**Kick-off: robotic press brake bending cell**

Our customers are sheet-metal plants that can no longer staff their press brakes on two shifts. They want a complete bending cell: a 150 t press brake, a robot arm that tends it, and the stations between raw blank and stacked part. We plan 60 cells a year. It is a middle-priced machine: cost matters, but so does uptime.

**Work**
- Bend edges up to 2.75 m long, with flanges located up to 500 mm behind the bend.
- Open at least 400 mm between punch and die, so that deep flanges come out.
- Hold bend angles within 0.5° from the first part.
- Handle parts up to 100 kg. The arm carries 210 kg at its flange, gripper included.
- Serve stations spread over 8 m of floor, and take a part from the press to the farthest front pallet within 6 s.
- Let go of a part and take it again from another side, without an operator.

**Site**
- Floor area 14 m × 11 m, headroom 4.5 m, existing slab, no pit, 24 t in all.
- Dusty, oily hall; 400 V three-phase and air at 6 bar.

**Must fit**
- The plants' press tools: punch tang 20 mm, die tang 13 mm.
- Their grippers: ISO 9409-1-125-6-M10.
- Four 1,200 × 800 mm pallets along the front, changed by truck through an opening at least 3.8 m wide.

**Safety and service**
- ISO 10218-2, ISO 13855 and EN 12622 apply.
- The arm holds its rated load with the power off.
- Any motor on the arm can be changed with the arm's links in place.

Processes and suppliers are open.

**Design reasoning**

**What has to reach the sheet**

Stations over 8 m of floor decide the layout. A fixed arm would need 4 m of reach; with 210 kg centred 250 mm beyond the flange, the load alone would ask 8 to 9 kN·m of the shoulder. I put a 2.7 m arm (350 + 1,150 + 1,200) on a floor track with 4.5 m of travel. It covers 9.9 m along the track, and the same load asks 5.8 kN·m.

The arm holds a blank from below, so the flange can rise freely. The wrist then sits 410 mm under the sheet. With the dies at the usual metre or so, it would run into the apron, whose top is at 560 mm. The dies therefore end at 1,400 mm, which is high for anyone who bends by hand.

**1,500 kN in an open frame**

A closed frame would carry the force in plain tension, but its uprights would stand 2,724 mm apart and stop a 2.75 m edge. I take two C-shaped side frames with throats 400 mm deep, cut from 76 mm S355. Behind the throat 1,025 mm of plate is left. With 750 kN on a lever of 912 mm, its inner edge sees 10 + 51 = 61 MPa. The hook over each cylinder sees more, 138 MPa at its ground root, and its fatigue life is still to be worked out.

For the drive I compare screws with oil. A screw of 20 mm lead needs 750 kN × 20 / (2π × 0.9) = 2,650 N·m. A servomotor of 65 N·m peak would need 41:1, and would then turn at 24,600 rpm for a 200 mm/s approach. Two cylinders of 178 mm bore give 2 × 24,885 mm² × 30.2 MPa = 1,503 kN. The ram drops quickly while the overhead tank floods them, and bends at 9 mm/s, which is 13.5 kW from a 15 kW pump.

With no pit, the lower beam must find its depth above the floor: 980 mm of 76 mm plate. With full force on the middle metre it bends with 862 kN·m, or 71 MPa. It still sags, so the die clamp has crowning.

The C-frames open under load, and a scale fixed to them would read that as ram travel. Two unloaded bows on the lower beam carry the glass scales, and a laser sensor measures the bend itself. The back gauge is built from bought ball screw axes; its fingers run from 6 to 606 mm behind the bend line.

The long plates are flame-cut and welded. Their seats for guides, clamps and cylinders are ground afterwards, because welding would move them. A shim under each guide block, ground to measure, sets the punch on the middle of the V.

**Holding 210 kg at arm's length**

The links add to the shoulder's 5.8 kN·m; I estimate 10 to 12 in all. A 30 N·m motor through 250:1 is rated at 6.3 kN·m after losses. A larger motor and reducer would also have to ride the track, so I add a hydropneumatic counterbalance. Its rod side has 2,413 mm²; at 175 bar it pulls with 42 kN on a lever of about 182 mm, which takes off 7.6 kN·m with the arm level. Near upright its lever all but vanishes, but there the motor alone can carry a level forearm with its load, about 4.7 of 6.3 kN·m.

The elbow needs about 4.7 of its rated 5 kN·m. Wrist pitch needs 210 × 9.81 × 0.465 = 958 N·m of 1,100.

Base, column and lower arm are ductile iron, sand-cast. The forearm housing, wrist fork and swing housing are A356, because every kilogram out there loads the shoulder. Sixty sets a year pay for patterns but not for dies. Reducers, bearings, bevel gears and belts are bought. Motors are built on the bench from bought stators and rotors in housings sawn from an extrusion and bored.

The three wrist motors sit behind the elbow, where they balance the forearm. Hexagonal shafts 770 mm long drive three nested shafts to the wrist. Their rear ends slide, so a motor draws straight off. The A1 motor lifts out of a well in the column; those of A2 and A3 come off sideways.

The track motor turns a 127 mm pinion through 16:1. At 2 m/s it runs at 4,800 rpm of 5,000. Track beams are welded tube with pads ground to one plane after welding; guideways are aligned by gauge, then reamed and dowelled.

**The ends of travel**

Rubber takes too little energy for the room at the joints. A2, A3 and A5 therefore stop on turned steel cups that fold up at a nearly even force. They work once, then are renewed. A1 turns more than a full circle, so its column lug drags a puck along a slot. That stop takes the drive's peak, 8 kN·m / 0.301 m = 27 kN, but not a blow at full speed; safety-rated limits in the controller prevent that.

**Hoses that may not wind up**

An energy chain between the track beams feeds the carriage. The harness is clamped in the base and high in the column, with 1.15 m free between. Turning 185° twists it 161° per metre, within torsion cable for 180°. The gripper hose ends on a swivel tool changer, so A6 turns without it, and a spring takes back what A4 and A5 draw out.

**People and pallets**

A fence 2.65 m high, but only 2.21 m beside the press, closes the cell, and laser guards watch the closing tools. The truck opening has a light curtain. At 1,600 mm/s × 0.7 s + 128 mm for its 30 mm resolution, it must stand 1,248 mm from the danger. Arm and plate gripper, stretched straight, reach 3.11 m from the track, which leaves about 1,660 mm. The 1.8 m gripper bar or a large part can reach farther, so a monitored zone keeps them back here too. I leave muting out, so pallets are changed while the cell stands still. Two vacuum arms on a leaning column hold a part for regripping, and a tilted table squares blanks in its low corner.

**Order of building**

The press frame is welded, relieved and ground; then come the pump, cylinders, ram, back gauge, tools and covers. The track is levelled, aligned and dowelled before the carriage runs on. The arm grows from the base outward as far as the lower arm, and the forearm is built up on the bench. The base's harness clamp must go in before the A1 reducer, and the column's before the A1 motor. The counterbalance is pinned on before the forearm; hoses and gripper follow, then stations and fence.

**Against the brief**

- Force: met, 1,503 kN.
- Edge length: met by the 3.1 m clamps. Only five 250 mm tool stations are fitted; the plant's tools fill the rest.
- Opening: met, 444 mm. Flange location: met for edges up to about 2.4 m, 606 mm; missed for longer ones. The die clamp's hose crosses the sheet's path some 300 mm back, near the right frame, and the leads to scales and laser guards hang in the way of a deep flange as it swings up, so all have to be rerouted; past 2.72 m the throats stop the sheet at 400 mm in any case. They must become 520 mm deep, at 11 + 70 = 81 MPa.
- Angle within 0.5°: to be tested.
- Payload: not shown yet. The elbow's 4.7 of 5 kN·m rests on estimated link masses, and the wrist's 958 N·m leaves out the hand's own weight. Both need sums with true masses; if the elbow's exceeds 5, A3 needs a larger reducer. A2 depends on its counterbalance. A pressure switch stops the arm below 100 bar.
- 100 kg parts: to be tested; regripping them: missed on oily sheet. The long gripper's seven 105 mm cups give 3.6 kN at 0.6 bar against 1 kN of weight, but the hold in motion and on the regrip arms has to be proved. There the part stands upright: at a friction of 0.2 the gripper carries 0.7 kN, and the arms' four 120 mm cups 0.5 kN. Both need ledges under the part that clear its flanges.
- Stations over 8 m: met, 9.9 m along the track. Six seconds to the farthest front pallet: to be tested.
- Power off: met at A2, whose brake holds 60 × 250 = 15 kN·m even without the counterbalance, and at A3 with 60 × 230 = 13.8. A4 and A5 ask 958 / 169 = 5.7 N·m of their smaller brakes, whose rating must be confirmed.
- Floor: met, 12.4 × 9.7 m, or 10.3 m with the rear doors open. The controller cabinet is still to be placed; 1.6 m of length are left for it. Headroom: met by the press, 3.99 m; the arm could lift a large part higher, so its monitored zones cap it at 4.5 m.
- Mass: estimated at 19.5 t, or about 21.4 t with the whole fence; to be weighed.
- Tools, flange and pallets: met, with tangs of 20 and 13 mm, six M10 on 125 mm and four pallets in front. Grippers bolt to the tool changer's plate with the same six M10, but how they are centred there is still to be agreed with its supplier. Truck opening: met, 4.35 m. Supply: the cell's current and air use have yet to be added up.
- Motor change: met by the layout, with the arm propped, because each brake leaves with its motor. At A2 a prop alone isn't enough: unloaded, the links ask 4.2 to 6.2 kN·m and the counterbalance pulls 7.6, so the arm would rise. Its oil is therefore let off first through the bleeding coupling, while A2's brake still holds, until the gauge shows zero. Then the links only press down, with at most 6.2 / 1.15 = 5.4 kN on a prop under the elbow. Only once the new motor is in and its brake holds is the counterbalance refilled, to 175 bar with the arm level; any sooner, it would lift the arm off the prop.
- Safety standards: to be tested. The 0.7 s stopping time is assumed, and to the left and behind the arm could reach the fence, so monitored zones hold it back.
- Dusty, oily hall: open. The track's rack lies bare and needs a cover; the sealing of motors, scales and light guards has to be specified.
- Cost: not costed; quotes for 60 cells a year must come first.

Two more weak spots remain. The wrist's drive shafts run at up to 4,200 rpm, but with pinned ends they would whirl at about 4,100. The couplings' grip raises that by an unknown amount, so the shafts need a steady bearing at mid-length or stiffer tubes. With A4 near its ends the hose lies round the wrist, so the controller must cut A4's range back until the hose is rerouted.

**Next**

1. Prove A1's limits; they hold up the arm's release.
2. Work out the ledges' shape and place, and try them with oily 100 kg sheet; regripping isn't released before.
3. Redraw the throats and reroute hose and leads before any side frame is cut.

The model that follows doesn't yet have the ledges, the rack's cover, the steadied or stiffer drive shafts, or the changes under 3.

design.py (build123d, millimetres) builds the pieces and their assembly, and ends with product, the parts list, where each made piece names the folder of its shop programs. Its other words: bodies: what moves as one, the first standing still; joins: how the copies of a body hold; joints: a tree, each at 0 in the pose drawn; flexible: thin and springy; stops: copies that meet at the end of a range; loops: pins that close a linkage; couples: gears, screws, belts and cables; springs: their two ends; cables: drawn only; order: each copy with the way it comes from, and how far; show: about six seconds of the product at work; stands: false if it is held, hung or bolted down; mounted: what a wall, door or bench holds; prop: only held or worked on; yearly: how many are made in a year; spec: the ratings, loads, sizes and flows of such a product; drives: what moves each axis; tools: tool points with their payload. Part 1 of 8:

FILE: design.py
"""Robotic press brake a six-axis arm on a floor track, a 150 t press brake and their stations."""

import math
from bisect import bisect
from collections import namedtuple
from contextlib import contextmanager
from functools import cache
from itertools import accumulate

from build123d import *


# ---------------------------------------------------------------- standards and stock
PITCH = {3: 0.5, 4: 0.7, 5: 0.8, 6: 1, 8: 1.25, 10: 1.5, 12: 1.75, 16: 2, 20: 2.5, 24: 3}  # ISO 261, coarse
TAP_DRILL = {3: 2.5, 4: 3.3, 5: 4.2, 6: 5, 8: 6.8, 10: 8.5, 12: 10.2, 16: 14, 20: 17.5, 24: 21}
PORTS = (14, 18, 22)  # ISO 9974 oil ports, all of pitch 1.5
PITCH.update({port: 1.5 for port in PORTS})
TAP_DRILL.update({port: port - 1.5 for port in PORTS})
CLEARANCE = {3: 3.4, 4: 4.5, 5: 5.5, 6: 6.6, 8: 9, 10: 11, 12: 13.5, 16: 17.5, 20: 22, 24: 25}
CAP_HEAD = {3: (5.5, 2.5), 4: (7, 3), 5: (8.5, 4), 6: (10, 5), 8: (13, 6), 10: (16, 8), 12: (18, 10), 16: (24, 14), 20: (30, 17)}  # ISO 4762: head, key
INCH = 25.4
SHEET, THICK_SHEET = 1.9, 3.04
PLATE_6, PLATE_8, PLATE_10, PLATE_13, PLATE_19, PLATE_25, PLATE_38, PLATE_51, PLATE_76 = 6.35, 7.94, 9.53, 12.7, 19.05, 25.4, 38.1, 50.8, 76.2
SLIP_FIT, BOND, KEY_PLAY = 0.06, 0.05, 0.03  # on the diameter, off the shaft: a pilot, a bonded seat, a keyed seat
LEAD_IN = 0.6
STOCK, RIDGE = 4, 6  # machining allowance on castings; at the parting of a face that stands along the pull
# Long seats are ground until they are clean, once their weldment is stress-relieved and straightened; shims, scales and levelling feet take up
# where they end, to 2 under size. The mill is too short for them
SEAT_STOCK = 0.5
DRAFT = 2

RIGHT, LEFT, BACK, FRONT, UP, DOWN = (1, 0, 0), (-1, 0, 0), (0, 1, 0), (0, -1, 0), (0, 0, 1), (0, 0, -1)
ON_FLOOR = (Align.CENTER, Align.CENTER, Align.MIN)
HERE = Location()


# ---------------------------------------------------------------- places
def sin(angle):
    return math.sin(math.radians(angle))


def cos(angle):
    return math.cos(math.radians(angle))


def tan(angle):
    return math.tan(math.radians(angle))


def facing(way, x=0, y=0, z=0):
    """A place whose z looks that way; its x is the piece's x, or its y where z lies along x."""
    return Plane((x, y, z), x_dir=BACK if abs(way[0]) == 1 else RIGHT, z_dir=way).location


def circle_of(diameter, count, z=0, start=0.5):
    """Places on a bolt circle; the first lies start pitches from x."""
    return [Rot(Z=360 * (k + start) / count) * Pos(diameter / 2, 0, z) for k in range(count)]


def grid_of(xs, ys, z=0):
    return [Pos(x, y, z) for x in xs for y in ys]


def both(size, about=0):
    return (about - size / 2, about + size / 2)


def spaced(first, last, count):
    return [first + (last - first) * k / (count - 1) for k in range(count)]


def on(frames, places):
    """Each of the places in each of the frames."""
    return [frame * place for frame in (frames if isinstance(frames, list) else [frames]) for place in (places if isinstance(places, list) else [places])]


def lifted(places, height):
    return on(places, Pos(Z=height))


def flipped(places):
    return on(places, Rot(X=180))


# ---------------------------------------------------------------- features, used inside a BuildPart
def block(xs, ys, zs, mode=Mode.ADD):
    """A box between two x, two y and two z."""
    with Locations((min(xs), min(ys), min(zs))):
        Box(*(abs(a - b) for a, b in (xs, ys, zs)), align=Align.MIN, mode=mode)


def rod(places, diameter, z0, z1, mode=Mode.ADD):
    with Locations(*lifted(places, min(z0, z1))):
        Cylinder(diameter / 2, abs(z1 - z0), align=ON_FLOOR, mode=mode)


def drum(place, diameter, z0, z1, draft=DRAFT, mode=Mode.ADD):
    """A cast boss or pocket: that diameter at z1, widening toward z0."""
    wide = diameter / 2 + abs(z1 - z0) * tan(draft)
    with Locations(place * Pos(Z=min(z0, z1))):
        Cone(*((wide, diameter / 2) if z0 < z1 else (diameter / 2, wide)), abs(z1 - z0), align=ON_FLOOR, mode=mode)


def outline(points, plane=Plane.XY):
    """A sketch through corners (x, y) or (x, y, radius)."""
    area = sum(a[0] * b[1] - a[1] * b[0] for a, b in zip(points, [*points[1:], points[0]]))
    with BuildSketch(plane) as sketch:
        Polygon(*(p[:2] for p in points[:: 1 if area > 0 else -1]), align=None)
        for x, y, radius in (p for p in points if len(p) == 3):
            fillet(sketch.vertices().sort_by_distance((x, y, 0))[0], radius)
    return sketch.sketch


def rectangle(xs, ys, radius=0):
    (x0, x1), (y0, y1) = sorted(xs), sorted(ys)
    return [(x, y, radius) if radius else (x, y) for x, y in ((x0, y0), (x1, y0), (x1, y1), (x0, y1))]


def slab(points, z0, z1, plane=Plane.XY, mode=Mode.ADD, taper=0):
    """An outline in that plane, extruded from z0 to z1."""
    extrude(outline(points, plane.offset(z0)), z1 - z0, taper=taper, mode=mode)


def turned(steps, bores=(), place=HERE, lead_in=LEAD_IN, mode=Mode.ADD):
    """A round body about z from steps (diameter, from, to), less bores given the same way; its outer corners are chamfered."""
    chain = lambda rows: [(d / 2, z) for d, *ends in rows for z in ends]
    corners = chain(steps) + (chain(bores)[::-1] or [(0, steps[-1][2]), (0, steps[0][1])])
    if bores and bores[0][1] > steps[0][1]:
        corners += [(0, bores[0][1]), (0, steps[0][1])]
    if bores and bores[-1][2] < steps[-1][2]:
        corners[2 * len(steps):2 * len(steps)] = [(0, steps[-1][2]), (0, bores[-1][2])]
    corners = [Vector(p) for p, q in zip(corners, [*corners[1:], corners[0]]) if p != q]
    points = []
    for a, b, c in zip([corners[-1], *corners], corners, [*corners[1:], corners[0]]):
        size = min(lead_in, (a - b).length / 3, (c - b).length / 3)
        broken = b.X > 0 and size > 0.15 and (b - a).normalized().cross((c - b).normalized()).Z > 0.9
        points += [b + (end - b).normalized() * size for end in (a, c)] if broken else [b]
    revolve(outline([(p.X, p.Y) for p in points], Plane(place * Plane.XZ.location)), Axis(place), mode=mode)


def drilled(places, diameter, depth):
    """Plain holes of that depth."""
    rod(places, diameter, -depth, 0, Mode.SUBTRACT)


def cleared(places, thread, depth):
    drilled(places, CLEARANCE[thread], depth)


def tapped(places, thread, depth):
    """Blind threads, with the tap drill's run-out and point below them."""
    core, end = TAP_DRILL[thread] / 2, depth + 3 * PITCH[thread]
    with BuildPart(mode=Mode.PRIVATE) as hole:
        revolve(outline([(0, 0), (thread / 2, 0), (thread / 2, -depth), (core, -depth), (core, -end), (0, -end - core / tan(59))], Plane.XZ), Axis.Z)
    with Locations(*on(places, HERE)):
        add(hole.part, mode=Mode.SUBTRACT)


def tapped_through(places, thread, depth):
    drilled(places, thread, depth)


def oil_port(places, depth):
    """M14 x 1.5 for a taper plug; its tap drill goes on that deep, into the room behind."""
    drilled(places, 14, 14)
    drilled(places, TAP_DRILL[14], depth)


def funnel(diameter, wider, z0, z1):
    """A bore's lead-in about z: that diameter at z0, and wider at z1."""
    revolve(outline([(0, z0), (diameter / 2, z0), (wider / 2, z1), (0, z1)], Plane.XZ), Axis.Z, mode=Mode.SUBTRACT)


def tube(width, height, wall, length):
    """A box section along z from 0, with its mill corners."""
    slab(rectangle(both(width), both(height), 2 * wall), 0, length)
    slab(rectangle(both(width - 2 * wall), both(height - 2 * wall), wall), 0, length, mode=Mode.SUBTRACT)


def bend_radius(thickness):
    return thickness if thickness < 5 else 1.5 * thickness


def bent(points, thickness, z0, z1, plane=Plane.XY):
    """Sheet folded along a line of corners, which is its outside where it turns left."""
    line = [Vector(p) for p in points]
    ways = [(b - a).normalized() for a, b in zip(line, line[1:])]
    near, far = [], []
    for corner, before, after in zip(line, [ways[0], *ways], [*ways, ways[-1]]):
        across = Vector(0, 0, 1).cross(before + after) * (thickness / (1 + before.dot(after)))
        turn = before.cross(after).Z
        radii = () if abs(turn) < 1e-6 else (bend_radius(thickness) + thickness, bend_radius(thickness))[:: 1 if turn > 0 else -1]
        near.append((corner.X, corner.Y, *radii[:1]))
        far.append((corner.X + across.X, corner.Y + across.Y, *radii[1:]))
    slab(near + far[::-1], z0, z1, plane)


def flange(plane, a, b, angle, length, thickness, trim=(0, 0)):
    """Folds a leg up from the edge a to b of sheet that lies on the plane, left of that edge; trim shortens its free edge at a and b."""
    a, b = (plane.from_local_coords(p) for p in (a, b))
    along, width = (b - a).normalized(), (b - a).length
    hinge = Axis(a + plane.z_dir * (bend_radius(thickness) + thickness if angle > 0 else -bend_radius(thickness)), -along if angle > 0 else along)
    face = Face(Wire.make_polygon([a, b, b + plane.z_dir * thickness, a + plane.z_dir * thickness]))
    revolve(face, hinge, abs(angle))
    turn = lambda v: v.rotate(Axis((0, 0, 0), hinge.direction), abs(angle))
    leg = Plane(hinge.position + turn(b - hinge.position), x_dir=turn(-along), z_dir=turn(plane.z_dir))
    slab([(0, 0), (width, 0), (width - trim[0], length), (trim[1], length)], 0, thickness, leg)
    return leg


def tray(xs, ys, legs, thickness=SHEET):
    """A panel on z = 0 with legs folded up from its front, right, back and left edge; sizes are outside sizes, and a leg of 0 is left off."""
    (x0, x1), (y0, y1), bend = sorted(xs), sorted(ys), bend_radius(thickness) + thickness
    front, right, back, left = (bend * bool(leg) for leg in legs)
    corners = rectangle((x0 + left, x1 - right), (y0 + front, y1 - back))
    slab(corners, 0, thickness)
    for k, leg in enumerate(legs):
        if leg:
            flange(Plane.XY, corners[k], corners[(k + 1) % 4], 90, leg - bend, thickness)


def teeth(module, count, z0, z1, backlash=0.16):
    """Hobs involute teeth of 20 degrees between z0 and z1; a tooth stands on x."""
    pitch = module * count / 2
    base, root, tip = pitch * cos(20), pitch - 1.25 * module, pitch + module
    involute = lambda r: (lambda a: math.tan(a) - a)(math.acos(min(base / r, 1)))
    half = lambda r: (math.pi * module / 2 - backlash) / (2 * pitch) + involute(pitch) - involute(r)
    polar = lambda r, a: (r * math.cos(a), r * math.sin(a))
    radii, step = spaced(max(base, root), tip + 0.2, 5), 2 * math.pi / count
    with BuildSketch(Plane.XY.offset(z0)) as gap:
        with BuildLine():
            for side in (lambda r: half(r), lambda r: step - half(r)):
                Spline(*(polar(r, side(r)) for r in radii))
                if root < base:
                    Line(polar(root, side(base)), polar(base, side(base)))
            Line(polar(root, half(radii[0])), polar(root, step - half(radii[0])))
            Polyline(polar(radii[-1], half(radii[-1])), polar(tip + module, step / 2), polar(radii[-1], step - half(radii[-1])))
        make_face()
    cutter = extrude(gap.sketch, z1 - z0, dir=UP, mode=Mode.PRIVATE)
    with Locations(*(Rot(Z=360 * k / count) for k in range(count))):
        add(cutter, mode=Mode.SUBTRACT)


# ---------------------------------------------------------------- lofted bodies
def section(x, y0, y1, z0, z1, n, mid, slope, side):
    """The outline across X at x: y0 to y1 wide at height mid, z0 to z1 high. n: 2 an ellipse, 3 full, 6 nearly square; (above, below) if they differ. Both halves lean in from mid by slope, the draft."""
    y, half, edges = (y0 + y1) / 2, (y1 - y0) / 2, []
    for high, power in zip((z1 - mid, z0 - mid), n if isinstance(n, tuple) else (n, n)):
        if abs(high) < 1e-6:
            edges.append(Edge.make_line((x, y1, mid), (x, y0, mid)))
            continue
        lean = min(slope * abs(high), 0.6 * half)
        turns = [k * math.pi / 400 for k in range(401)]
        rise = [abs(math.sin(t)) ** (2 / power) if 0 < k < 400 else 0 for k, t in enumerate(turns)]
        fine = [Vector(x, y + (half - lean * r) * math.copysign(abs(math.cos(t)) ** (2 / power), math.cos(t)), mid + high * r) for t, r in zip(turns, rise)]
        run = [0, *accumulate((b - a).length for a, b in zip(fine, fine[1:]))]
        spots = [(bisect(run, s := run[-1] * k / 12) - 1, s) for k in range(1, 12)]
        points = [fine[0], *(fine[i] + (fine[i + 1] - fine[i]) * ((s - run[i]) / (run[i + 1] - run[i])) for i, s in spots), fine[-1]]
        ways = [Vector(0, -lean, way * high).normalized() * (run[-1] / 12) for way in (1, -1)]
        edges.append(Edge.make_spline(points, ways, parameters=list(range(13)), scale=False))
    return Wire([edges[side < 0], Edge.make_line((x, y0, mid), (x, y1, mid))] if side else edges)


def rounded(s, depth, how):
    """Rows that close the end s over depth: a "dome", a barrel about "y" or "z" (which narrows at its tip, for draft), or "flat" with an edge of that radius."""
    x, y0, y1, z0, z1, n, mid = s
    y, out = (y0 + y1) / 2, []
    for f in (0.12, 0.2, 0.3, 0.4, 0.5, 0.6, 0.7, 0.8, 0.87, 0.93, 0.97, 0.99, 1):
        fy, fz = {"dome": (f, f), "y": (1, f), "z": (f, 1 - (1 - f) ** 4 * 1.3), "flat": (1, 1)}[how]
        edge = abs(depth) * (1 - f) * (how == "flat")
        out.append((x + depth * (1 - math.sqrt(1 - f * f)), y + (y0 - y) * fy + edge, y + (y1 - y) * fy - edge, mid + (z0 - mid) * fz + edge, mid + (z1 - mid) * fz - edge, n, mid))
    return out


def even(rows):
    """Rows at even steps, on curves that pass through the given ones and never overshoot them: a loft through uneven sections bulges."""
    flat = [(*r[:5], *(r[5] if isinstance(r[5], tuple) else (r[5], r[5])), r[6]) for r in rows]
    steps = [math.hypot(b[0] - a[0], max(abs(v - u) for u, v in zip(a[1:5], b[1:5]))) for a, b in zip(flat, flat[1:])]
    rates = [[(v - u) / h for u, v in zip(a, b)] for a, b, h in zip(flat, flat[1:], steps)]
    slopes = [rates[0], *([2 * p * q / (p + q) if p * q > 0 else 0 for p, q in zip(a, b)] for a, b in zip(rates, rates[1:])), rates[-1]]
    out, count = [], min(max(round(sum(steps) / 15), 20), 40)
    for i in range(count):
        s, k = i * sum(steps) / (count - 1), 0
        while k < len(steps) - 1 and s > steps[k]:
            s, k = s - steps[k], k + 1
        t, h = s / steps[k], steps[k]
        r = [(1 + 2 * t) * (1 - t) ** 2 * a + t * (1 - t) ** 2 * h * p + t * t * (3 - 2 * t) * b + t * t * (t - 1) * h * q for a, b, p, q in zip(flat[k], flat[k + 1], slopes[k], slopes[k + 1])]
        out.append((*r[:5], (r[5], r[6]), r[7]))
    return out


def laid(rows, wall, start, end, past):
    rows = [(*r[:5], r[5] if len(r) > 5 else 2.5, r[6] if len(r) > 6 else (r[3] + r[4]) / 2) for r in rows]
    if wall:
        slope = lambda k, i: (rows[min(k + 1, len(rows) - 1)][i] - rows[max(k - 1, 0)][i]) / (rows[min(k + 1, len(rows) - 1)][0] - rows[max(k - 1, 0)][0])
        rows = [(r[0], *(r[i] + wall * math.hypot(1, slope(k, i)) * (1 if i % 2 else -1) for i in range(1, 5)), *r[5:]) for k, r in enumerate(rows)]
    for way, how in ((1, start), (-1, end)):
        first, rest = (rows[0], rows[1:]) if way > 0 else (rows[-1], rows[-2::-1])
        first = (first[0] + way * (wall if how else -past * bool(wall)), *first[1:])
        rows = ((rounded(first, way * max(how[0] - wall, 1), how[1]) if how else [first]) + rest)[::way]
    return even(rows)


def body(rows, wall=0.0, start=None, end=None, side=0, past=1.0, draft=1.5, at=Plane.XY):
    """A smooth solid along X through rows (x, y0, y1, z0, z1, n, mid); n and mid may be left off; mid = z0 (a flat bottom) is for solid bodies with square or dome ends only.
    start, end: (depth, "dome", "y", "z" or "flat") closes that end inside the first or last x, round or with an edge radius, and the next row lies further in than depth; None cuts it square and leaves it open.
    With wall: the room inside, which runs past an open end. side: 1 or -1 gives only what lies above or below mid; a room then reaches 1 past it, so that a half shell is the one less the other. at: where X, Y and Z lie."""
    rows = [(*r[:6], r[6] - side * bool(wall)) for r in laid(rows, wall, start, end, past)]
    near = [(rows[max(k - 1, 0)], rows[min(k + 1, len(rows) - 1)]) for k in range(len(rows))]
    steep = [min(math.hypot(1, max(abs(b[1] - a[1]), abs(b[2] - a[2])) / (b[0] - a[0])), 4) for a, b in near]
    return Solid.make_loft([at * section(*r, math.tan(math.radians(draft)) * s, side) for r, s in zip(rows, steep)])


def with_round_ends(solid):
    """Closes both square ends of a body that lies along x with half a turn of their section about y."""
    ends = solid.faces().filter_by(GeomType.PLANE).sort_by(Axis.X)
    for face, way in ((ends[0], FRONT), (ends[-1], BACK)):
        middle = face.bounding_box().center()
        solid = solid.fuse(Solid.revolve(face.split(Plane.XY.offset(middle.Z)), 180, Axis(middle, way)))
    return solid


# ---------------------------------------------------------------- machined seats and standard parts
Seat = namedtuple("Seat", "name place d high boss", defaults=(20, 0))  # a round cut: its floor lies at the place, and a boss may stay in its middle
CLAMP_HOLE = 8.5  # through a casting, for the screws that hold it on the machine

Groove = namedtuple("Groove", "land floor low high")  # a seal's groove: its two diameters, and from where to where
KEY_WIDE, KEY_HIGH, KEY_SUNK, KEY_RISE, KEY_Z = 10, 8, 5, 3.3, (9, 54)  # DIN 6885 A 10 x 8 x 45, on a shaft of 32


def tight(diameter):
    """A ground shaft that is pressed into a ground bore of that size."""
    return diameter + (0.04 if diameter < 25 else 0.06 if diameter < 80 else 0.09)


def grooved(*grooves):
    for g in grooves:
        revolve(outline(rectangle((g.floor / 2, g.land / 2 + math.copysign(1, g.land - g.floor)), (g.low, g.high)), Plane.XZ), Axis.Z, mode=Mode.SUBTRACT)


def key_outline(shaft):
    with BuildSketch(Plane.YZ.offset(shaft / 2 - KEY_SUNK)) as sketch:
        with Locations((0, sum(KEY_Z) / 2)):
            SlotOverall(KEY_Z[1] - KEY_Z[0], KEY_WIDE, rotation=90)
    return sketch.sketch


def hub_keyway(bore, z0, z1):
    block((0, bore / 2 + KEY_RISE), both(KEY_WIDE), (z0, z1), Mode.SUBTRACT)


@cache
def make_key(shaft):
    with BuildPart() as key:
        extrude(key_outline(shaft), KEY_HIGH)
    return key.part


@cache
def make_o_ring(bore, cord):
    """At its free section; its groove squeezes it by a fifth."""
    with BuildPart() as ring:
        Torus((bore + cord) / 2, cord / 2)
    return ring.part


@cache
def make_grommet(hole, bore, sheet):
    """The sheet's outside is z = 0."""
    with BuildPart() as grommet:
        turned([(hole + 3, -sheet - 2, -sheet), (hole, -sheet, 0), (hole + 12, 0, 6)], [(bore, -sheet - 2, 6)])
    return grommet.part


@cache
def make_earth_lug():
    with BuildPart() as lug:
        slab([(-8, -8, 7), (26, -4), (26, 4), (-8, 8, 7)], 0, 1.5)
        drilled(Pos(Z=1.5), 8.4, 1.5)
    return lug.part


def machined(seats):
    for seat in seats:
        with BuildPart(mode=Mode.PRIVATE) as cutter:
            rod(seat.place, seat.d, 0, seat.high)
            if seat.boss:
                rod(seat.place, seat.boss, 0, seat.high, Mode.SUBTRACT)
        add(cutter.part, mode=Mode.SUBTRACT)


MASTER_D, MASTER_DEEP = 7, 8


def mastering(places):
    """Reamed holes on both sides of each axis take the pins of the gauge that finds its zero."""
    rod(places, MASTER_D, -MASTER_DEEP, 6, Mode.SUBTRACT)


def drafted(way, level, reach=300):
    """Gives a face that looks that way, at that level, its draft to both sides of the parting y = 0."""
    fall = reach * tan(1.05)
    slab([(level, 0), (level - fall, -reach), (level + 1, -reach), (level + 1, reach), (level - fall, reach)], *both(2 * reach), Plane((0, 0, 0), x_dir=way, z_dir=Vector(way).cross(Vector(BACK))), Mode.SUBTRACT)


def hexagon(across, z0, z1, mode=Mode.ADD):
    slab([(across / 2 / cos(30) * cos(60 * k), across / 2 / cos(30) * sin(60 * k)) for k in range(6)], z0, z1, mode=mode)


@cache
def make_cap_screw(thread, length):
    head, key = CAP_HEAD[thread]
    with BuildPart() as screw:
        turned([(thread, -length, 0), (head, 0, thread)], lead_in=thread / 16)
        hexagon(key, 0.45 * thread, thread, Mode.SUBTRACT)
    return screw.part


@cache
def make_button_screw(thread, length):
    head, high = 1.75 * thread, 0.55 * thread
    with BuildPart() as screw:
        revolve(outline([(0, -length), (thread / 2, -length), (thread / 2, 0), (head / 2, 0), (head / 2, 0.15 * high), (0.42 * head, 0.6 * high), (0.22 * head, high), (0, high)], Plane.XZ), Axis.Z)
        hexagon(0.6 * thread, 0.35 * high, high, Mode.SUBTRACT)
    return screw.part


@cache
def make_hex_bolt(thread, length):
    with BuildPart() as bolt:
        turned([(thread, -length, 0)])
        hexagon(1.5 * thread, 0, 0.625 * thread)
    return bolt.part


@cache
def make_nut(thread):
    with BuildPart() as nut:
        hexagon(1.5 * thread, 0, {16: 14.8, 24: 21.5}[thread])
        drilled(Pos(Z=thread), thread, thread)
    return nut.part


@cache
def make_ring(bore, outside, width):
    with BuildPart() as ring:
        turned([(outside, 0, width)], [(bore, 0, width)], lead_in=0.3)
    return ring.part


BEARINGS = {6004: (20, 42, 12), 6006: (30, 55, 13), 6013: (65, 100, 18), 6202: (15, 35, 11), 6203: (17, 40, 12), 6205: (25, 52, 15), 6206: (30, 62, 16), 6208: (40, 80, 18), 6806: (30, 42, 7)}  # ISO 15
BEARING_FIT = 0.01  # k5 on ground shafts, K7 in housings


def bearing_seat(number):
    return BEARINGS[number][1] - BEARING_FIT


def make_inner_ring(number):
    bore, outside, width = BEARINGS[number]
    return make_ring(bore, round(bore + 0.32 * (outside - bore), 1), width)


def make_outer_ring(number):
    bore, outside, width = BEARINGS[number]
    return make_ring(round(bore + 0.32 * (outside - bore), 1) + 0.2, outside, width)


@cache
def make_oil_plug(thread):
    with BuildPart() as plug:
        turned([(thread, -8, 0)])
        hexagon(thread / 2, -4, 0, Mode.SUBTRACT)
    return plug.part


@cache
def make_socket():
    """A keyed, angled M23 socket on an M16 thread, with its plug."""
    with BuildPart() as socket:
        turned([(16, -8, 0), (26, 0, 30)])
        rod(facing(RIGHT, z=17), 24, 0, 42)
    return socket.part


CLINCH = {5: (6.4, 8.7, 2), 6: (8.7, 11, 4), 8: (10.5, 12.7, 5.5)}  # hole, body, height
CLINCH_HOLE = CLINCH[6][0]


@cache
def make_clinch_nut(thread):
    hole, body, high = CLINCH[thread]
    with BuildPart() as nut:
        turned([(hole, -0.9, 0), (body, 0, high)], [(thread, -0.9, high)], lead_in=0)
    return nut.part


@cache
def make_dowel(diameter, length):
    with BuildPart() as dowel:
        turned([(diameter, 0, length)])
    return dowel.part


@cache
def make_stud(thread, length):
    with BuildPart() as stud:
        rod(HERE, thread, -length, 0)
    return stud.part


# ---------------------------------------------------------------- floor track
TRACK_Y = -2690
TRACK_START, TRACK_JOINT, TRACK_END = -4790, -2090, 1810
TRACK_MIDDLE = (TRACK_START + TRACK_END) / 2
BEAM_WIDE, BEAM_HIGH, BEAM_WALL, BEAM_TOP, BEAM_OUT = 4 * INCH, 9 * INCH, 12.7, 345, 300  # the top is that of the pad on the tube
PAD_THICK = PLATE_25 - SEAT_STOCK
BEAM_Y, BEAM_BOTTOM, BEAM_MIDDLE = BEAM_OUT - BEAM_WIDE / 2, BEAM_TOP - PAD_THICK - BEAM_HIGH, BEAM_TOP - PAD_THICK - BEAM_HIGH / 2
FEET_X = (-4450, -3440, -2340, -1840, -750, 340, 1430)
FOOT_LONG, FOOT_OUT, FOOT_Z, FOOT_SCREW, GUSSET_HIGH = 170, 130, BEAM_BOTTOM + 20, 85, 120
TIE_WIDE, TIE_HIGH, TIE_WALL, TIE_Z = 4 * INCH, 2 * INCH, 6.35, BEAM_BOTTOM + 46
# A support lifts with 18.5 kN at most, which asks 46 kN of the two nearest M16, each preloaded to 100
GUIDE_IN, GUIDE_OUT, GUIDE_HIGH, GUIDE_SCREWS, GUIDE_PITCH, ROLLER_IN = 245, 330, 35, 274, 150, 290
GUIDE_TOP = BEAM_TOP + GUIDE_HIGH
RACK_PITCH_LINE, RACK_BACK, RACK_SCREWS, RACK_HIGH, RACK_PITCH = 204, 244, 230, 34, 300
PINION_D = 127.32  # module 4, 400 a turn
# A switch on the carriage meets a cam 600 before each buffer, from where the safety board holds the drive to a ramp that ends at 0.6 m/s, or drops the brake, which
# needs 250 from full speed. The buffers take what is left
LIMIT_CAMS_X, LIMIT_CAM_LONG = (-3590, 310), 660
BUFFER_FACES, BUFFER_D, BUFFER_LONG, STOP_LONG = (-4330, 1240), 63, 120, 150
TRAY_WIDE, TRAY_SIDE, TRAY_Z, TRAY_SCREWS = 356, 60, TIE_Z + TIE_HIGH / 2, 160
TRAY_SPANS = ((TRACK_START, -2870), (-2868, -940), (-938, 850), (852, 1740))
LID_LONG, LID_WIDE, LID_POST = 950, 144, 100  # the covers of a cable way in the trays, where the chain never lies
TRAY_LIDS = [facing(DOWN, 1730 - k * LID_LONG, 0, 2 * SHEET + LID_POST) for k in (1, 2)]
LID_HOLES = grid_of(both(LID_LONG / 2, 570), both(70), SHEET)
LID_POSTS = flipped(on(TRAY_LIDS, LID_HOLES))
END_HOOD_X, END_HOOD_WIDE, END_HOOD_HIGH = (1750, 2040), 2 * (BEAM_OUT - BEAM_WIDE), 294
TRACK = Pos(Y=TRACK_Y)


def pitched(start, end, pitch):
    """Places at that pitch, half a pitch in from both ends."""
    return spaced(start + pitch / 2, end - pitch / 2, round((end - start) / pitch))


GUIDE_X = pitched(TRACK_START, TRACK_END, GUIDE_PITCH)
RACK_X = pitched(TRACK_START, TRACK_END, RACK_PITCH)
TRACK_SPANS = ((TRACK_START, TRACK_JOINT), (TRACK_JOINT, TRACK_END))
CAM_SCREWS = grid_of(both(RACK_PITCH), (0,), PLATE_13)
STOP_SCREWS = grid_of((-120, -75, -30), (0,))
STOPS = [Pos(BUFFER_FACES[0] - BUFFER_LONG, GUIDE_SCREWS + 31, GUIDE_TOP), Pos(BUFFER_FACES[1] + BUFFER_LONG, GUIDE_SCREWS + 31, GUIDE_TOP) * Rot(Z=180)]


def guide_dowels(start, end):
    """Between the screws. Their holes are drilled and reamed through guideway and pad together, once the guideway is aligned and screwed tight."""
    return spaced(start + GUIDE_PITCH, end - GUIDE_PITCH, 3)


@cache
def make_track_pad(length):
    """The seat of guideway and rack, along x about its middle; y is outward from the track's middle."""
    # Both pads of a section are ground to one plane and then drilled in line after all welding, so the ties don't set the gauge. The feet level the two sections to each other
    with BuildPart() as pad:
        block(both(length), both(BEAM_WIDE, BEAM_Y), (-PAD_THICK, 0))
        for across, pitch, thread in ((GUIDE_SCREWS, GUIDE_PITCH, 16), (RACK_SCREWS, RACK_PITCH, 10)):
            tapped_through(grid_of(pitched(*both(length), pitch), (across,)), thread, PAD_THICK)
        drilled(grid_of(guide_dowels(*both(length)), (GUIDE_SCREWS,)), 12, PAD_THICK)
    return pad.part


@cache
def make_track_beam(length):
    """Along z; its y is up and its x is outward."""
    with BuildPart() as beam:
        tube(BEAM_WIDE, BEAM_HIGH, BEAM_WALL, length)
        tapped_through([facing(LEFT, -BEAM_WIDE / 2, y, z) for y in both(130) for z in both(length - 60, length / 2)], 8, BEAM_WALL)
        if length == TRACK_JOINT - TRACK_START:
            tapped_through([facing(RIGHT, BEAM_WIDE / 2, 0, z) for z in both(JUNCTION_EARS, length - JUNCTION_IN)], 8, BEAM_WALL)
            tapped_through(facing(RIGHT, BEAM_WIDE / 2, EARTH_POINT.position.Y, length - JUNCTION_IN - EARTH_POINT.position.X), 8, BEAM_WALL)
    return beam.part


@cache
def make_track_tie():
    length = 2 * (BEAM_OUT - BEAM_WIDE)
    with BuildPart() as tie:
        tube(TIE_WIDE, TIE_HIGH, TIE_WALL, length)
        tapped_through([facing(BACK, 0, TIE_HIGH / 2, z) for z in both(TRAY_SCREWS, length / 2)], 6, TIE_WALL)
    return tie.part


@cache
def make_track_foot():
    with BuildPart() as foot:
        slab([(-FOOT_LONG / 2, 0), (FOOT_LONG / 2, 0), (FOOT_LONG / 2, FOOT_OUT, 10), (-FOOT_LONG / 2, FOOT_OUT, 10)], 0, PLATE_25)
        tapped_through(Pos(0, FOOT_SCREW, PLATE_25), 24, PLATE_25)
    return foot.part


@cache
def make_track_gusset():
    with BuildPart() as gusset:
        slab([(0, 0), (FOOT_OUT - 12, 0), (FOOT_OUT - 12, 15), (15, GUSSET_HIGH), (0, GUSSET_HIGH)], *both(PLATE_13))
    return gusset.part


@cache
def make_levelling_foot():
    with BuildPart() as foot:
        turned([(110, 0, 18), (44, 18, 30), (24, 30, FOOT_Z + 60)])
        hexagon(17, FOOT_Z + 60, FOOT_Z + 75)
    return foot.part


@cache
def make_guideway(stops=False):
    """A flat guideway, hardened where the rollers run; y is outward from the track's middle."""
    # In the 1.5 of play round their screws the back one is set straight, and the front one and the rack are set from it by gauge, within 0.05
    # Guideways and rack are sold in lengths that butt together; each is one piece here
    with BuildPart() as guideway:
        block((TRACK_START - TRACK_MIDDLE, TRACK_END - TRACK_MIDDLE), (GUIDE_IN, GUIDE_OUT), (0, GUIDE_HIGH))
        screws = grid_of([x - TRACK_MIDDLE for x in GUIDE_X], (GUIDE_SCREWS,), GUIDE_HIGH)
        cleared(screws, 16, GUIDE_HIGH)
        drilled(screws, 26, 17)
        rod(grid_of([(x - TRACK_MIDDLE) * (1 if stops else -1) for span in TRACK_SPANS for x in guide_dowels(*span)], (GUIDE_SCREWS,)), 12, 0, GUIDE_HIGH, Mode.SUBTRACT)
        if stops:
            drilled(on(Pos(-TRACK_MIDDLE, 0, -BEAM_TOP), on(STOPS, STOP_SCREWS)), 12, 22)
    return guideway.part


@cache
def make_rack():
    with BuildPart() as rack:
        block((TRACK_START, TRACK_END), (RACK_PITCH_LINE, RACK_BACK), (0, RACK_HIGH))
        screws = grid_of(RACK_X, (RACK_SCREWS,), RACK_HIGH)
        cleared(screws, 10, RACK_HIGH)
        drilled(screws, 18, 11)
    return rack.part


STOP_HIGH = 3 * INCH


@cache
def make_buffer_stop():
    with BuildPart() as stop:
        block((-STOP_LONG, 0), both(3 * INCH), (0, STOP_HIGH))
        cleared(lifted(STOP_SCREWS, STOP_HIGH), 12, STOP_HIGH)
        tapped(facing(RIGHT, z=STOP_HIGH / 2), 10, 15)
    return stop.part


@cache
def make_limit_cam():
    with BuildPart() as cam:
        block(both(LIMIT_CAM_LONG), both(INCH), (0, PLATE_13))
        cleared(CAM_SCREWS, 10, PLATE_13)
    return cam.part


@cache
def make_buffer():
    with BuildPart() as buffer:
        turned([(10, -12, 0), (BUFFER_D, 0, BUFFER_LONG)], lead_in=3)
    return buffer.part


@cache
def make_tray_lid():
    with BuildPart() as lid:
        tray((2, LID_LONG), both(LID_WIDE), (LID_POST, 0, LID_POST, 0))
        cleared(LID_HOLES, 6, SHEET)
    return lid.part


def lid_nuts(span):
    return [place for place in lifted(LID_POSTS, -LID_POST) if span[0] < place.position.X < span[1]]


def tray_screws(span):
    return grid_of([x for x in FEET_X if span[0] < x < span[1]], both(TRAY_SCREWS), SHEET)


CHAIN_WIDE, CHAIN_HIGH, CHAIN_PITCH, CHAIN_CHEEK, CHAIN_PIN, CHAIN_FOOT = 330, 70, 96, 16, 20, 14
CHAIN_FIXED_X, CHAIN_LOW = -1400, TRAY_Z + SHEET
LOWER_RUN, CHAIN_LOOP, UPPER_RUN, CHAIN_STILL = 19, 10, 14, 9  # links; the first nine never leave the tray
CHAIN_HOLES = grid_of((68,), both(220))
CHAIN_ANCHORS = on(Pos(CHAIN_FIXED_X, 0, CHAIN_LOW), CHAIN_HOLES)
TRAY_WINDOW = rectangle((CHAIN_FIXED_X + 200, CHAIN_FIXED_X + 420), both(220), 20)


def chain_bends(travel=0):
    """The angle at each pin when the carriage has gone that far."""
    start = LOWER_RUN - travel / 2 / CHAIN_PITCH
    return [180 / CHAIN_LOOP * min(max(min(k + 1 - start, start + CHAIN_LOOP - k), 0), 1) for k in range(LOWER_RUN + CHAIN_LOOP + UPPER_RUN)]


CHAIN_PINS = list(accumulate(chain_bends()[1:], lambda pin, bend: pin * Pos(X=CHAIN_PITCH) * Rot(Y=-bend), initial=Pos(CHAIN_FIXED_X, 0, CHAIN_LOW + CHAIN_HIGH / 2) * Rot(Z=180)))
CHAIN_MOVING_X, CHAIN_UP = CHAIN_PINS[-1].position.X, CHAIN_PINS[-1].position.Z - CHAIN_HIGH / 2


@cache
def make_chain_tray(index):
    span = TRAY_SPANS[index]
    with BuildPart() as trough:
        tray(span, both(TRAY_WIDE), (TRAY_SIDE, 0, TRAY_SIDE, 0))
        cleared(tray_screws(span), 6, SHEET)
        if lid_nuts(TRAY_SPANS[index]):
            drilled(lid_nuts(TRAY_SPANS[index]), CLINCH_HOLE, SHEET)
        if span[0] < CHAIN_FIXED_X < span[1]:
            drilled(lifted(CHAIN_ANCHORS, -TRAY_Z), CLINCH_HOLE, SHEET)
            slab(TRAY_WINDOW, 0, SHEET, mode=Mode.SUBTRACT)
    return trough.part


def chain_eyes(x, toward, outer):
    """Half-thick ends of both cheeks: the inner ones have the pins, and the outer ones the holes."""
    middle, half = (CHAIN_WIDE - CHAIN_CHEEK) / 2, CHAIN_HIGH / 2
    span = (middle + 0.2, CHAIN_WIDE / 2) if outer else (CHAIN_WIDE / 2 - CHAIN_CHEEK, middle - 0.2)
    for side in (-1, 1):
        place = facing((0, side, 0), x)
        rod(place, CHAIN_HIGH, *span)
        block((x, x + toward * (half + 1)), [side * y for y in span], both(36))
        rod(place, CHAIN_PIN + 0.2 * outer, span[0], CHAIN_WIDE / 2, Mode.SUBTRACT if outer else Mode.ADD)


def chain_cheeks(xs):
    for side in (-1, 1):
        block(xs, both(CHAIN_CHEEK, side * (CHAIN_WIDE - CHAIN_CHEEK) / 2), both(CHAIN_HIGH))


@cache
def make_chain_link():
    with BuildPart() as link:
        chain_cheeks(both(CHAIN_PITCH - CHAIN_HIGH - 1, CHAIN_PITCH / 2))
        chain_eyes(0, 1, False)
        chain_eyes(CHAIN_PITCH, -1, True)
        for z in both(CHAIN_HIGH - 18):
            block(both(24, CHAIN_PITCH / 2), both(CHAIN_WIDE - CHAIN_CHEEK), both(10, z))
    return link.part


@cache
def make_chain_end(outer):
    """Its pin is the origin, and its foot lies toward +x."""
    with BuildPart() as end:
        chain_cheeks((CHAIN_HIGH / 2 + 0.5, CHAIN_PITCH))
        chain_eyes(0, 1, outer)
        block((40, CHAIN_PITCH), both(CHAIN_WIDE - CHAIN_CHEEK), (-CHAIN_HIGH / 2, CHAIN_FOOT - CHAIN_HIGH / 2))
        cleared(lifted(CHAIN_HOLES, CHAIN_FOOT - CHAIN_HIGH / 2), 6, CHAIN_FOOT)
    return end.part


END_HOOD_SCREWS = [facing((0, -side, 0), TRACK_END - 30, side * (END_HOOD_WIDE / 2 - THICK_SHEET), z) for side in (-1, 1) for z in both(130, BEAM_MIDDLE)]


@cache
def make_end_hood():
    """Open toward the track; its top is z = 0 and its legs point to +z."""
    with BuildPart() as hood:
        tray(END_HOOD_X, both(END_HOOD_WIDE), (END_HOOD_HIGH, END_HOOD_HIGH, END_HOOD_HIGH, 0), THICK_SHEET)
        cleared(on(END_HOOD.inverse(), END_HOOD_SCREWS), 8, THICK_SHEET)
    return hood.part


END_HOOD = facing(DOWN, z=BEAM_TOP)
JUNCTION_IN, JUNCTION_EARS = 120, 200
JUNCTION_BOX = facing(FRONT, TRACK_START + JUNCTION_IN, -BEAM_OUT, BEAM_MIDDLE)
JUNCTION_SCREWS, EARTH_POINT = grid_of(both(JUNCTION_EARS), (0,), 5), Pos(150, 80) * Rot(Z=180)  # the earth screw beside a junction box
SPLICE_SCREWS = grid_of(both(60), both(130), PLATE_10)


@cache
def make_splice_plate():
    with BuildPart() as plate:
        slab(rectangle(both(110), both(180), 8), 0, PLATE_10)
        cleared(SPLICE_SCREWS, 8, PLATE_10)
    return plate.part


@cache
def make_junction_box():
    with BuildPart() as box:
        slab(rectangle(both(170), both(190), 12), 0, 130)
        block(both(JUNCTION_EARS + 24), both(40), (0, 5))
        cleared(JUNCTION_SCREWS, 8, 5)
    return box.part


# ---------------------------------------------------------------- servomotors
Motor = namedtuple("Motor", "name square flange pilot bolts thread flats corner bore long ties tie shield cap front rear end stub gap brake rated")
LARGE = Motor("Large motor", 7.5 * INCH, 22, 130, 215, 12, 176, 96, 150, 190, 162, 6, 18, 90, 6208, 6206, 32, 58, 90, 124, 30)
SMALL = Motor("Small motor", 5 * INCH, 18, 80, 145, 8, 116, 64, 94, 170, 105, 5, 14, 78, 6205, 6203, 19, 40, 56, 76, 9)
SPIGOT, CAP_FLANGE, CAP_WALL, SEAL_WIDE, BRAKE_LONG, RESOLVER_D, RESOLVER_LONG, RESOLVER_BORE = 6, 8, 5, 7, 40, 52, 18, 12
FLOAT = 0.4  # behind the rear bearing, whose light fit lets go when warm; a retainer holds the front one, which locates the shaft
CAP_PILOT, SHRINK = 3, 0.09  # the shield centres the cap, and so the resolver; the stator is shrunk in, and a set screw's dog keys it when hot


def motor_levels(m):
    """Where the housing ends, where the end shield ends, and where the brake ends."""
    return -m.flange - m.long, -m.flange - m.long - m.shield, -m.flange - m.long - m.shield - BRAKE_LONG


def tie_length(m):
    return m.long + m.shield + CAP_FLANGE + round(1.5 * m.tie)


def octagon(flats, corner):
    short = corner / cos(45) - flats / 2
    return [(a * cos(90 * k) - b * sin(90 * k), a * sin(90 * k) + b * cos(90 * k)) for k in range(4) for a, b in ((flats / 2, -short), (flats / 2, short))]


def seal_size(m):
    bore, outside, _ = BEARINGS[m.front]
    return bore - 2, outside - 12, SEAL_WIDE


@cache
def make_motor_flange(m):
    (_, seat, width), back = BEARINGS[m.front], -m.flange - SPIGOT
    with BuildPart() as shield:
        turned([(m.bore - SLIP_FIT, back, -m.flange), (1.5 * m.square, -m.flange, 0), (m.pilot - SLIP_FIT, 0, 4)], [(seat + KEY_PLAY, back, back + width), (seal_size(m)[1], back + width, 4)])
        block(both(m.square), both(m.square), both(100), Mode.INTERSECT)
        cleared(circle_of(m.bolts, 4), m.thread, m.flange)
        tapped(flipped(circle_of(m.ties, 4, -m.flange)), m.tie, 2 * m.tie + 1)
        tapped(retainer_screws(m), 4, 10)
    return shield.part


def retainer_screws(m, height=0):
    return flipped(circle_of(BEARINGS[m.front][1] + 12, 3, -m.flange - SPIGOT - height))


@cache
def make_bearing_retainer(m):
    seat, back = BEARINGS[m.front][1], -m.flange - SPIGOT
    with BuildPart() as retainer:
        turned([(seat + 24, back - SHEET, back)], [(seat - 7, back - SHEET, back)], lead_in=0)
        cleared(retainer_screws(m, SHEET), 4, SHEET)
    return retainer.part


def stator_key(m):
    """Where the set screw's dog ends, 3 deep in the stator."""
    return facing(FRONT, 0, 3 - m.bore / 2, sum(rotor_span(m)) / 2)


@cache
def make_dog_screw():
    with BuildPart() as screw:
        turned([(5.5, 0, 4), (8, 4, 12)], lead_in=0.3)
        hexagon(4, 8, 12, Mode.SUBTRACT)
    return screw.part


def motor_sockets(m):
    return [facing(BACK, 0, m.flats / 2, motor_levels(m)[0] + z) for z in (20, 52)]


@cache
def make_motor_housing(m):
    back = motor_levels(m)[0]
    with BuildPart() as housing:
        slab(octagon(m.flats, m.corner), back, -m.flange)
        rod(HERE, m.bore, back, -m.flange, Mode.SUBTRACT)
        cleared(circle_of(m.ties, 4, -m.flange), m.tie, m.long)
        tapped_through(motor_sockets(m), 16, m.flats / 2)
        rod(stator_key(m), 8, 0, m.flats / 2, Mode.SUBTRACT)
    return housing.part


@cache
def make_motor_shield(m):
    front, back, _ = motor_levels(m)
    seat, width = bearing_seat(m.rear), BEARINGS[m.rear][2]
    with BuildPart() as shield:
        turned([(m.brake + 8 - SLIP_FIT, back, back + CAP_PILOT), (m.flats, back + CAP_PILOT, front), (m.bore - SLIP_FIT, front, front + SPIGOT)], [(seat - 8, back, front + SPIGOT - width - FLOAT), (seat, front + SPIGOT - width - FLOAT, front + SPIGOT)])
        cleared(circle_of(m.ties, 4, front), m.tie, m.shield)
        tapped_through(circle_of(m.brake - 12, 3, front + SPIGOT), 4, m.shield + SPIGOT)
        drilled(Pos(m.brake / 2 - 7, 0, front + SPIGOT), 9, m.shield + SPIGOT)  # the brake's and the resolver's leads
    return shield.part


@cache
def make_motor_cap(m):
    _, front, brake = motor_levels(m)
    outside, end = m.brake + 8 + 2 * CAP_WALL, front - m.cap
    with BuildPart() as cap:
        turned([(outside - 26, end, brake - 16), (outside, brake - 16, front - CAP_FLANGE), (m.flats, front - CAP_FLANGE, front + CAP_PILOT)],
               [(RESOLVER_D, end + CAP_WALL, brake - 10), (m.brake + 8, brake - 10, front + CAP_PILOT)])
        cleared(circle_of(m.ties, 4, front + CAP_PILOT), m.tie, CAP_FLANGE + CAP_PILOT)
    return cap.part


def resolver_z(m):
    return motor_levels(m)[2] - 10 - RESOLVER_LONG


def rotor_span(m):
    return motor_levels(m)[0] + 62, -m.flange - 32


@cache
def make_motor_shaft(m):
    (front, _, front_wide), (rear, _, rear_wide) = BEARINGS[m.front], BEARINGS[m.rear]
    rear_z, front_z = motor_levels(m)[0] + SPIGOT, -m.flange - SPIGOT
    with BuildPart() as shaft:
        turned([(RESOLVER_BORE - BOND, resolver_z(m), resolver_z(m) + RESOLVER_LONG), (tight(rear - 2), resolver_z(m) + RESOLVER_LONG, rear_z - rear_wide - 1),
                (rear + BEARING_FIT, rear_z - rear_wide - 1, rear_z), (rear + 6, rear_z, rotor_span(m)[0]), (front + 2 - BOND, *rotor_span(m)), (front + 7, rotor_span(m)[1], front_z),
                (front + BEARING_FIT, front_z, front_z + front_wide + 1), (front - 2, front_z + front_wide + 1, 5), (m.end - KEY_PLAY if m is LARGE else tight(m.end), 5, m.stub)])
        if m is LARGE:
            extrude(key_outline(m.end), KEY_HIGH, mode=Mode.SUBTRACT)
    return shaft.part

@cache
def make_stator(m):
    low, high = rotor_span(m)
    with BuildPart() as stator:
        turned([(m.bore - 14, low - 20, low), (m.bore + SHRINK, low, high), (m.bore - 14, high, high + 20)], [(m.gap + 8, low - 20, low), (m.gap + 1.5, low, high), (m.gap + 8, high, high + 20)], lead_in=1)
        rod(stator_key(m), 5.55, 0, 5, Mode.SUBTRACT)
    return stator.part


def make_rotor(m):
    low, high = rotor_span(m)
    return make_ring(BEARINGS[m.front][0] + 2, m.gap, high - low)


@cache
def make_brake(m):
    """Spring-applied; its coil, armature and pressure plate, with the friction disc's room between them."""
    hub = BEARINGS[m.rear][0] + 10
    with BuildPart() as brake:
        turned([(m.brake, -BRAKE_LONG, 0)], [(hub + 1, -BRAKE_LONG, -12.2), (m.brake - 22, -12.2, -5.8), (hub + 1, -5.8, 0)])
        cleared(circle_of(m.brake - 12, 3), 4, BRAKE_LONG)
        drilled(Pos(X=m.brake / 2 - 5), 8, BRAKE_LONG)
    return brake.part


@cache
def make_brake_disc(m):
    bore = BEARINGS[m.rear][0] - 2
    with BuildPart() as disc:
        turned([(bore + 12, -26, -12), (m.brake - 24, -12, -6), (bore + 12, -6, -2)], [(bore, -26, -2)])
    return disc.part


# ---------------------------------------------------------------- cycloidal reducers
Reducer = namedtuple("Reducer", "name ratio flange thick bolts count thread pilot depth carrier face out out_count out_thread through hole")
A1_REDUCER = Reducer("A1", 53, 500, 25, 465, 16, 16, 425, 45, 390, 59, 350, 10, 16, True, 150)
A2_REDUCER = Reducer("A2", 250, 400, 30, 365, 16, 16, 330, 70, 290, 56, 200, 12, 16, False, 52)
A3_REDUCER = Reducer("A3", 230, 330, 25, 300, 16, 12, 270, 45, 235, 49, 170, 10, 16, False, 52)
A4_REDUCER = Reducer("A4", 91, 236, 22, 217, 8, 10, 196, 40, 170, 64, 136, 8, 10, True, 62)
A5_REDUCER = Reducer("A5", 91, 186, 12, 170, 12, 6, 154, 8, 132, 36, 104, 8, 10, True, 32)
A6_REDUCER = Reducer("A6", 65, 160, 15, 145, 12, 6, 130, 45, 108, 35, 60, 8, 10, False, 32)
RUN, COLLAR = 0.1, 12  # between a reducer's parts; the collar of its input shaft


def reducer_band(r):
    """The carrier's collar between the two main bearings."""
    return r.carrier + 10, -r.depth + 8, r.face - 16


def case_holes(r, z=0):
    """A4's stand in four pairs, where the wrist's fork lets a driver pass."""
    if r is A4_REDUCER:
        return [Rot(Z=half + side * angle) * Pos(r.bolts / 2, 0, z) for half in (90, 270) for side in (-1, 1) for angle in (18, 27.5)]
    return circle_of(r.bolts, r.count, z)


@cache
def make_reducer_case(r):
    wide, low, high = reducer_band(r)
    with BuildPart() as case:
        turned([(r.pilot - SLIP_FIT, -r.depth, 0), (r.flange, 0, r.thick), (r.pilot - SLIP_FIT, r.thick, r.face - 8)],
               [(r.carrier + RUN, -r.depth, low - RUN), (wide + RUN, low - RUN, high + RUN), (r.carrier + RUN, high + RUN, r.face - 8)])
        cleared(case_holes(r, r.thick), r.thread, r.thick)
        drilled([Rot(Z=angle) * facing(RIGHT, r.flange / 2, 0, r.thick / 2) for angle in (0, 180)], r.thick / 2, 2)  # its own filler and drain plugs
    return case.part


def carrier_holes(r):
    return circle_of(r.out, r.out_count, r.face)


def carrier_seat(r):
    """Where the heads of screws that pass through the carrier bear."""
    return -r.depth + r.out_thread + 2


@cache
def make_reducer_carrier(r):
    wide, low, high = reducer_band(r)
    with BuildPart() as carrier:
        turned([(r.carrier - SLIP_FIT, -r.depth + 1, low), (wide, low, high), (r.carrier - SLIP_FIT, high, r.face)], [(r.hole, -r.depth + 1, 0), (r.hole + 8, 0, COLLAR), (r.hole, COLLAR, r.face)])
        if r.through:
            cleared(carrier_holes(r), r.out_thread, r.face + r.depth)
            drilled(circle_of(r.out, r.out_count, carrier_seat(r)), CAP_HEAD[r.out_thread][0] + 2, r.out_thread + 2)
        else:
            drilled(carrier_holes(r), r.out_thread, 2.5 * r.out_thread)
        if r is A6_REDUCER:
            drilled(CARRIER_DOWEL * Pos(Z=r.face), 6 + KEY_PLAY, 10)
    return carrier.part


@cache
def make_reducer_input(r, back=(), front=(), bores=()):
    """Back and front are the ends that stand out of the carrier."""
    with BuildPart() as shaft:
        turned([*back, (r.hole - RUN, -r.depth + 1, RUN), (r.hole + 8 - RUN, RUN, COLLAR - RUN), (r.hole - RUN, COLLAR - RUN, r.face - 2), *front], bores)
        if bores and bores[0][0] == LARGE.end:
            hub_keyway(*bores[0])
    return shaft.part


# ---------------------------------------------------------------- the arm: links and pose
# In each link x points forward, y to the arm's left and z up. SIDE is a link seen from its right: a height above it is a distance to the right.
ROBOT_X, DECK = -1065, 490
SHOULDER_OUT, SHOULDER_UP, LOWER_ARM, ELBOW_OFFSET, FOREARM, HAND = 350, 675, 1150, 41, 1200, 215
A1_POSE, A2_POSE, A3_POSE = -17.5, -26.5, 59.5
A5_POSE = -90 - A2_POSE - A3_POSE  # the flange looks straight up
A1_RANGE, A2_RANGE, A3_RANGE, A5_RANGE = both(370), (-140, -5), (-120, 155), both(250)
OVERRUN = 2  # the end stops' buffers are met this far beyond the ranges
DRAWN_BACK = {"A2": -62, "A3": 34, "A5": 60}  # from the pose: the arm is out of the press and clear of the stations, and the carriage may run
SIDE = Plane.XZ
BASE = Pos(ROBOT_X, TRACK_Y, DECK)
COLUMN = BASE * Rot(Z=90 + A1_POSE)
LOWER = COLUMN * Pos(SHOULDER_OUT, 0, SHOULDER_UP) * Rot(Y=A2_POSE)
FORE = LOWER * Pos(X=LOWER_ARM) * Rot(Y=A3_POSE) * Pos(Z=-ELBOW_OFFSET)
WRIST = FORE * Pos(X=FOREARM)
SWING = WRIST * Rot(Y=A5_POSE)
TOOL = Pos((SWING * Pos(X=HAND)).position)


def right_of(x, z, distance=0):
    """A place that looks to a link's right, that far from its middle plane."""
    return facing(FRONT, x, -distance, z)


def left_of(x, z, distance=0):
    return facing(BACK, x, distance, z)


# ---------------------------------------------------------------- end stops
# A2, A3 and A5 end on crush cups, whose thin steel wall folds up with a nearly even force. A cup that has been hit is renewed
Crush = namedtuple("Crush", "d bore high floor thread cap")  # high: with its cap
CRUSH_CAP_D, CRUSH_BORE, CRUSH_CAP = 27.8, 23, 3  # a cap spreads the blow of a round face; its spigot is as long as its face is thick, and a key reaches the screw through it
A2_BUFFER, A3_BUFFER, A5_BUFFER = Crush(52, 44.6, 60, 6, 8, 0), Crush(CRUSH_CAP_D, CRUSH_BORE, 75, 5, 6, CRUSH_CAP), Crush(25.6, CRUSH_BORE, 26, 3, 6, CRUSH_CAP)
# A2: a lug on the inner side of the lower arm meets a cup on either of two cast lugs of the column
A2_BUFFER_OUT, A2_BUFFER_SIDE, A2_LUG_ANGLE = 264, 71, 9  # the cup from the axis and from the middle plane; the arm's lug spans that angle to each side
# A3: a post on the arm housing meets a cup on either side of a cast lug of the lower arm. A5: the A6 reducer's steel flange meets one of two cups in the fork's root
Post = namedtuple("Post", "d high sunk out")  # sunk: how deep it is pressed in; out: how far from the axis it stands
A3_POST, A3_BUFFER_SIDE, A3_BUFFER_LEAD = Post(50, 33, 58, 212), 164, 5.5  # the lead lays a cup along the post's path at half its stroke
# A1 turns more than once round, so a lug on the column drags a puck along a slot to the buffer at its end
DRAG_Y, DRAG_TRAVEL, PUCK_D, HORN_D, HORN_HIGH, DRAG_BUFFER, LUG_WIDE = -301, 142, 50, 32, 69, 10, 36
DRAG_PLATE, DRAG_SCREWS, DRAG_GRIP = (280, 72), grid_of(both(244), (-10, 14)), 10
DRAG_SEATS = [Seat("screw seat", place, CAP_HEAD[12][0] + 2) for place in lifted(DRAG_SCREWS, DRAG_GRIP)]  # the heads are sunk in the cover, so the lug passes over them


@cache
def crush_cup_blank(c):
    with BuildPart() as blank:
        turned([(c.d, 0, c.high - c.cap)], [(c.bore, c.floor, c.high - c.cap)], lead_in=0.3)
    return blank.part


@cache
def make_crush_cup(c):
    with BuildPart() as cup:
        add(crush_cup_blank(c))
        cleared(Pos(Z=c.floor), c.thread, c.floor)
    return cup.part


@cache
def crush_cap_blank():
    with BuildPart() as blank:
        turned([(CRUSH_BORE - 2 * BOND, -CRUSH_CAP, 0), (CRUSH_CAP_D, 0, CRUSH_CAP)], lead_in=0.4)
    return blank.part


@cache
def make_crush_cap():
    with BuildPart() as cap:
        add(crush_cap_blank())
        cleared(Pos(Z=CRUSH_CAP), 6, 2 * CRUSH_CAP)
    return cap.part


@cache
def make_stop_post(p):
    with BuildPart() as post:
        turned([(tight(p.d), -p.sunk, 0), (p.d - 2 * SLIP_FIT, 0, p.high)])
    return post.part


@cache
def make_drag_stop():
    with BuildPart() as puck:
        turned([(PUCK_D, 0, PLATE_19 - 0.3), (HORN_D, PLATE_19 - 0.3, HORN_HIGH)], lead_in=1)
    return puck.part


@cache
def make_drag_plate(thick, slot):
    """The puck's track, or the cover that keeps it in."""
    with BuildPart() as plate:
        slab(rectangle(both(DRAG_PLATE[0]), both(DRAG_PLATE[1]), 8), 0, thick)
        slab(rectangle(both(slot[0]), both(slot[1]), slot[2]), 0, thick, mode=Mode.SUBTRACT)
        cleared(lifted(DRAG_SCREWS, thick), 12, thick)
    return plate.part


PUCK_SLOT, HORN_SLOT = (DRAG_TRAVEL + PUCK_D + 2 * DRAG_BUFFER, PUCK_D + 0.6, 3), (DRAG_TRAVEL + HORN_D + DRAG_BUFFER, HORN_D + 1, HORN_D / 2)  # length, width, corner


@cache
def make_drag_cover():
    with BuildPart() as cover:
        add(make_drag_plate(PLATE_19, HORN_SLOT))
        machined(DRAG_SEATS)
    return cover.part


@cache
def make_drag_buffer():
    with BuildPart() as pad:
        slab(rectangle(both(DRAG_BUFFER), both(PUCK_SLOT[1]), PUCK_SLOT[2] + 1), 0, PLATE_19 - 3)
    return pad.part


# ---------------------------------------------------------------- harness through A1
# It is held only in the base's neck and high in the column. Between the two clamps it hangs in a loop through the carriage plate, rises on the axis, and is free to twist all the way
HARNESS_CIRCLE, INSERT_HOLES = 52, (26, 18, 9)  # the middle hole of a clamp's insert, and the large and small ones that alternate round it
HARNESS_RING = circle_of(HARNESS_CIRCLE, 8, start=0)
HARNESS_LEADS = {"motors": HERE, **dict(zip(("A1 motor", "A2 resolver", "A2 motor", "switch", "hybrid", "spare", "resolvers", "A1 resolver"), HARNESS_RING))}
HARNESS_CLAMP, HARNESS_FOOT, HARNESS_BEND, HARNESS_DROP = (80, 30), 55, 95, 55  # a clamp's width and length; its foot from the bundle; the loop's radius, and its straight leg
CLAMP_FEET = [facing(BACK, x, HARNESS_FOOT) for x in both(60)]
HUB_SPACER_LONG, NECK_FLOOR, HARNESS_WALL = 35, 40, (213, 233)  # the base's clamp stands on two hub spacers, and the column's on two lid posts; the pads inside the column's left wall, and the screws' seats outside
BASE_CLAMP = facing(BACK, -50, -3 * HARNESS_BEND - HARNESS_CLAMP[1] / 2, NECK_FLOOR + HUB_SPACER_LONG + HARNESS_FOOT)
COLUMN_CLAMP, CLAMP_TURN = Pos(6, HARNESS_WALL[0] - LID_POST - HARNESS_FOOT, 635), -90  # the leads lie a quarter turn on in it, so the bundle lies straight in the middle of A1's range
NECK_SCREWS = on(BASE_CLAMP, lifted(CLAMP_FEET, HUB_SPACER_LONG))
HARNESS_SCREWS = on(COLUMN_CLAMP, lifted(CLAMP_FEET, LID_POST + HARNESS_WALL[1] - HARNESS_WALL[0]))


@cache
def make_harness_clamp():
    """Its rubber insert grips each lead."""
    half, ends = HARNESS_CLAMP[0] / 2, both(HARNESS_CLAMP[1])
    with BuildPart() as clamp:  # its two shells, their screws and the insert are drawn as one
        slab([(-half, HARNESS_FOOT), (-half, -half, 30), (half, -half, 30), (half, HARNESS_FOOT)], *ends)
        for d, places in zip(INSERT_HOLES, (HERE, HARNESS_RING[::2], HARNESS_RING[1::2])):
            rod(places, d, *ends, Mode.SUBTRACT)
        drilled(CLAMP_FEET, 6, 12)
    return clamp.part


# ---------------------------------------------------------------- base
BASE_SIZE, BASE_RELIEF, BASE_FOOT, BASE_TOP, BASE_PAD = 830, 16, 36, 231, 318
BASE_WASHER = (25, 44, 4)
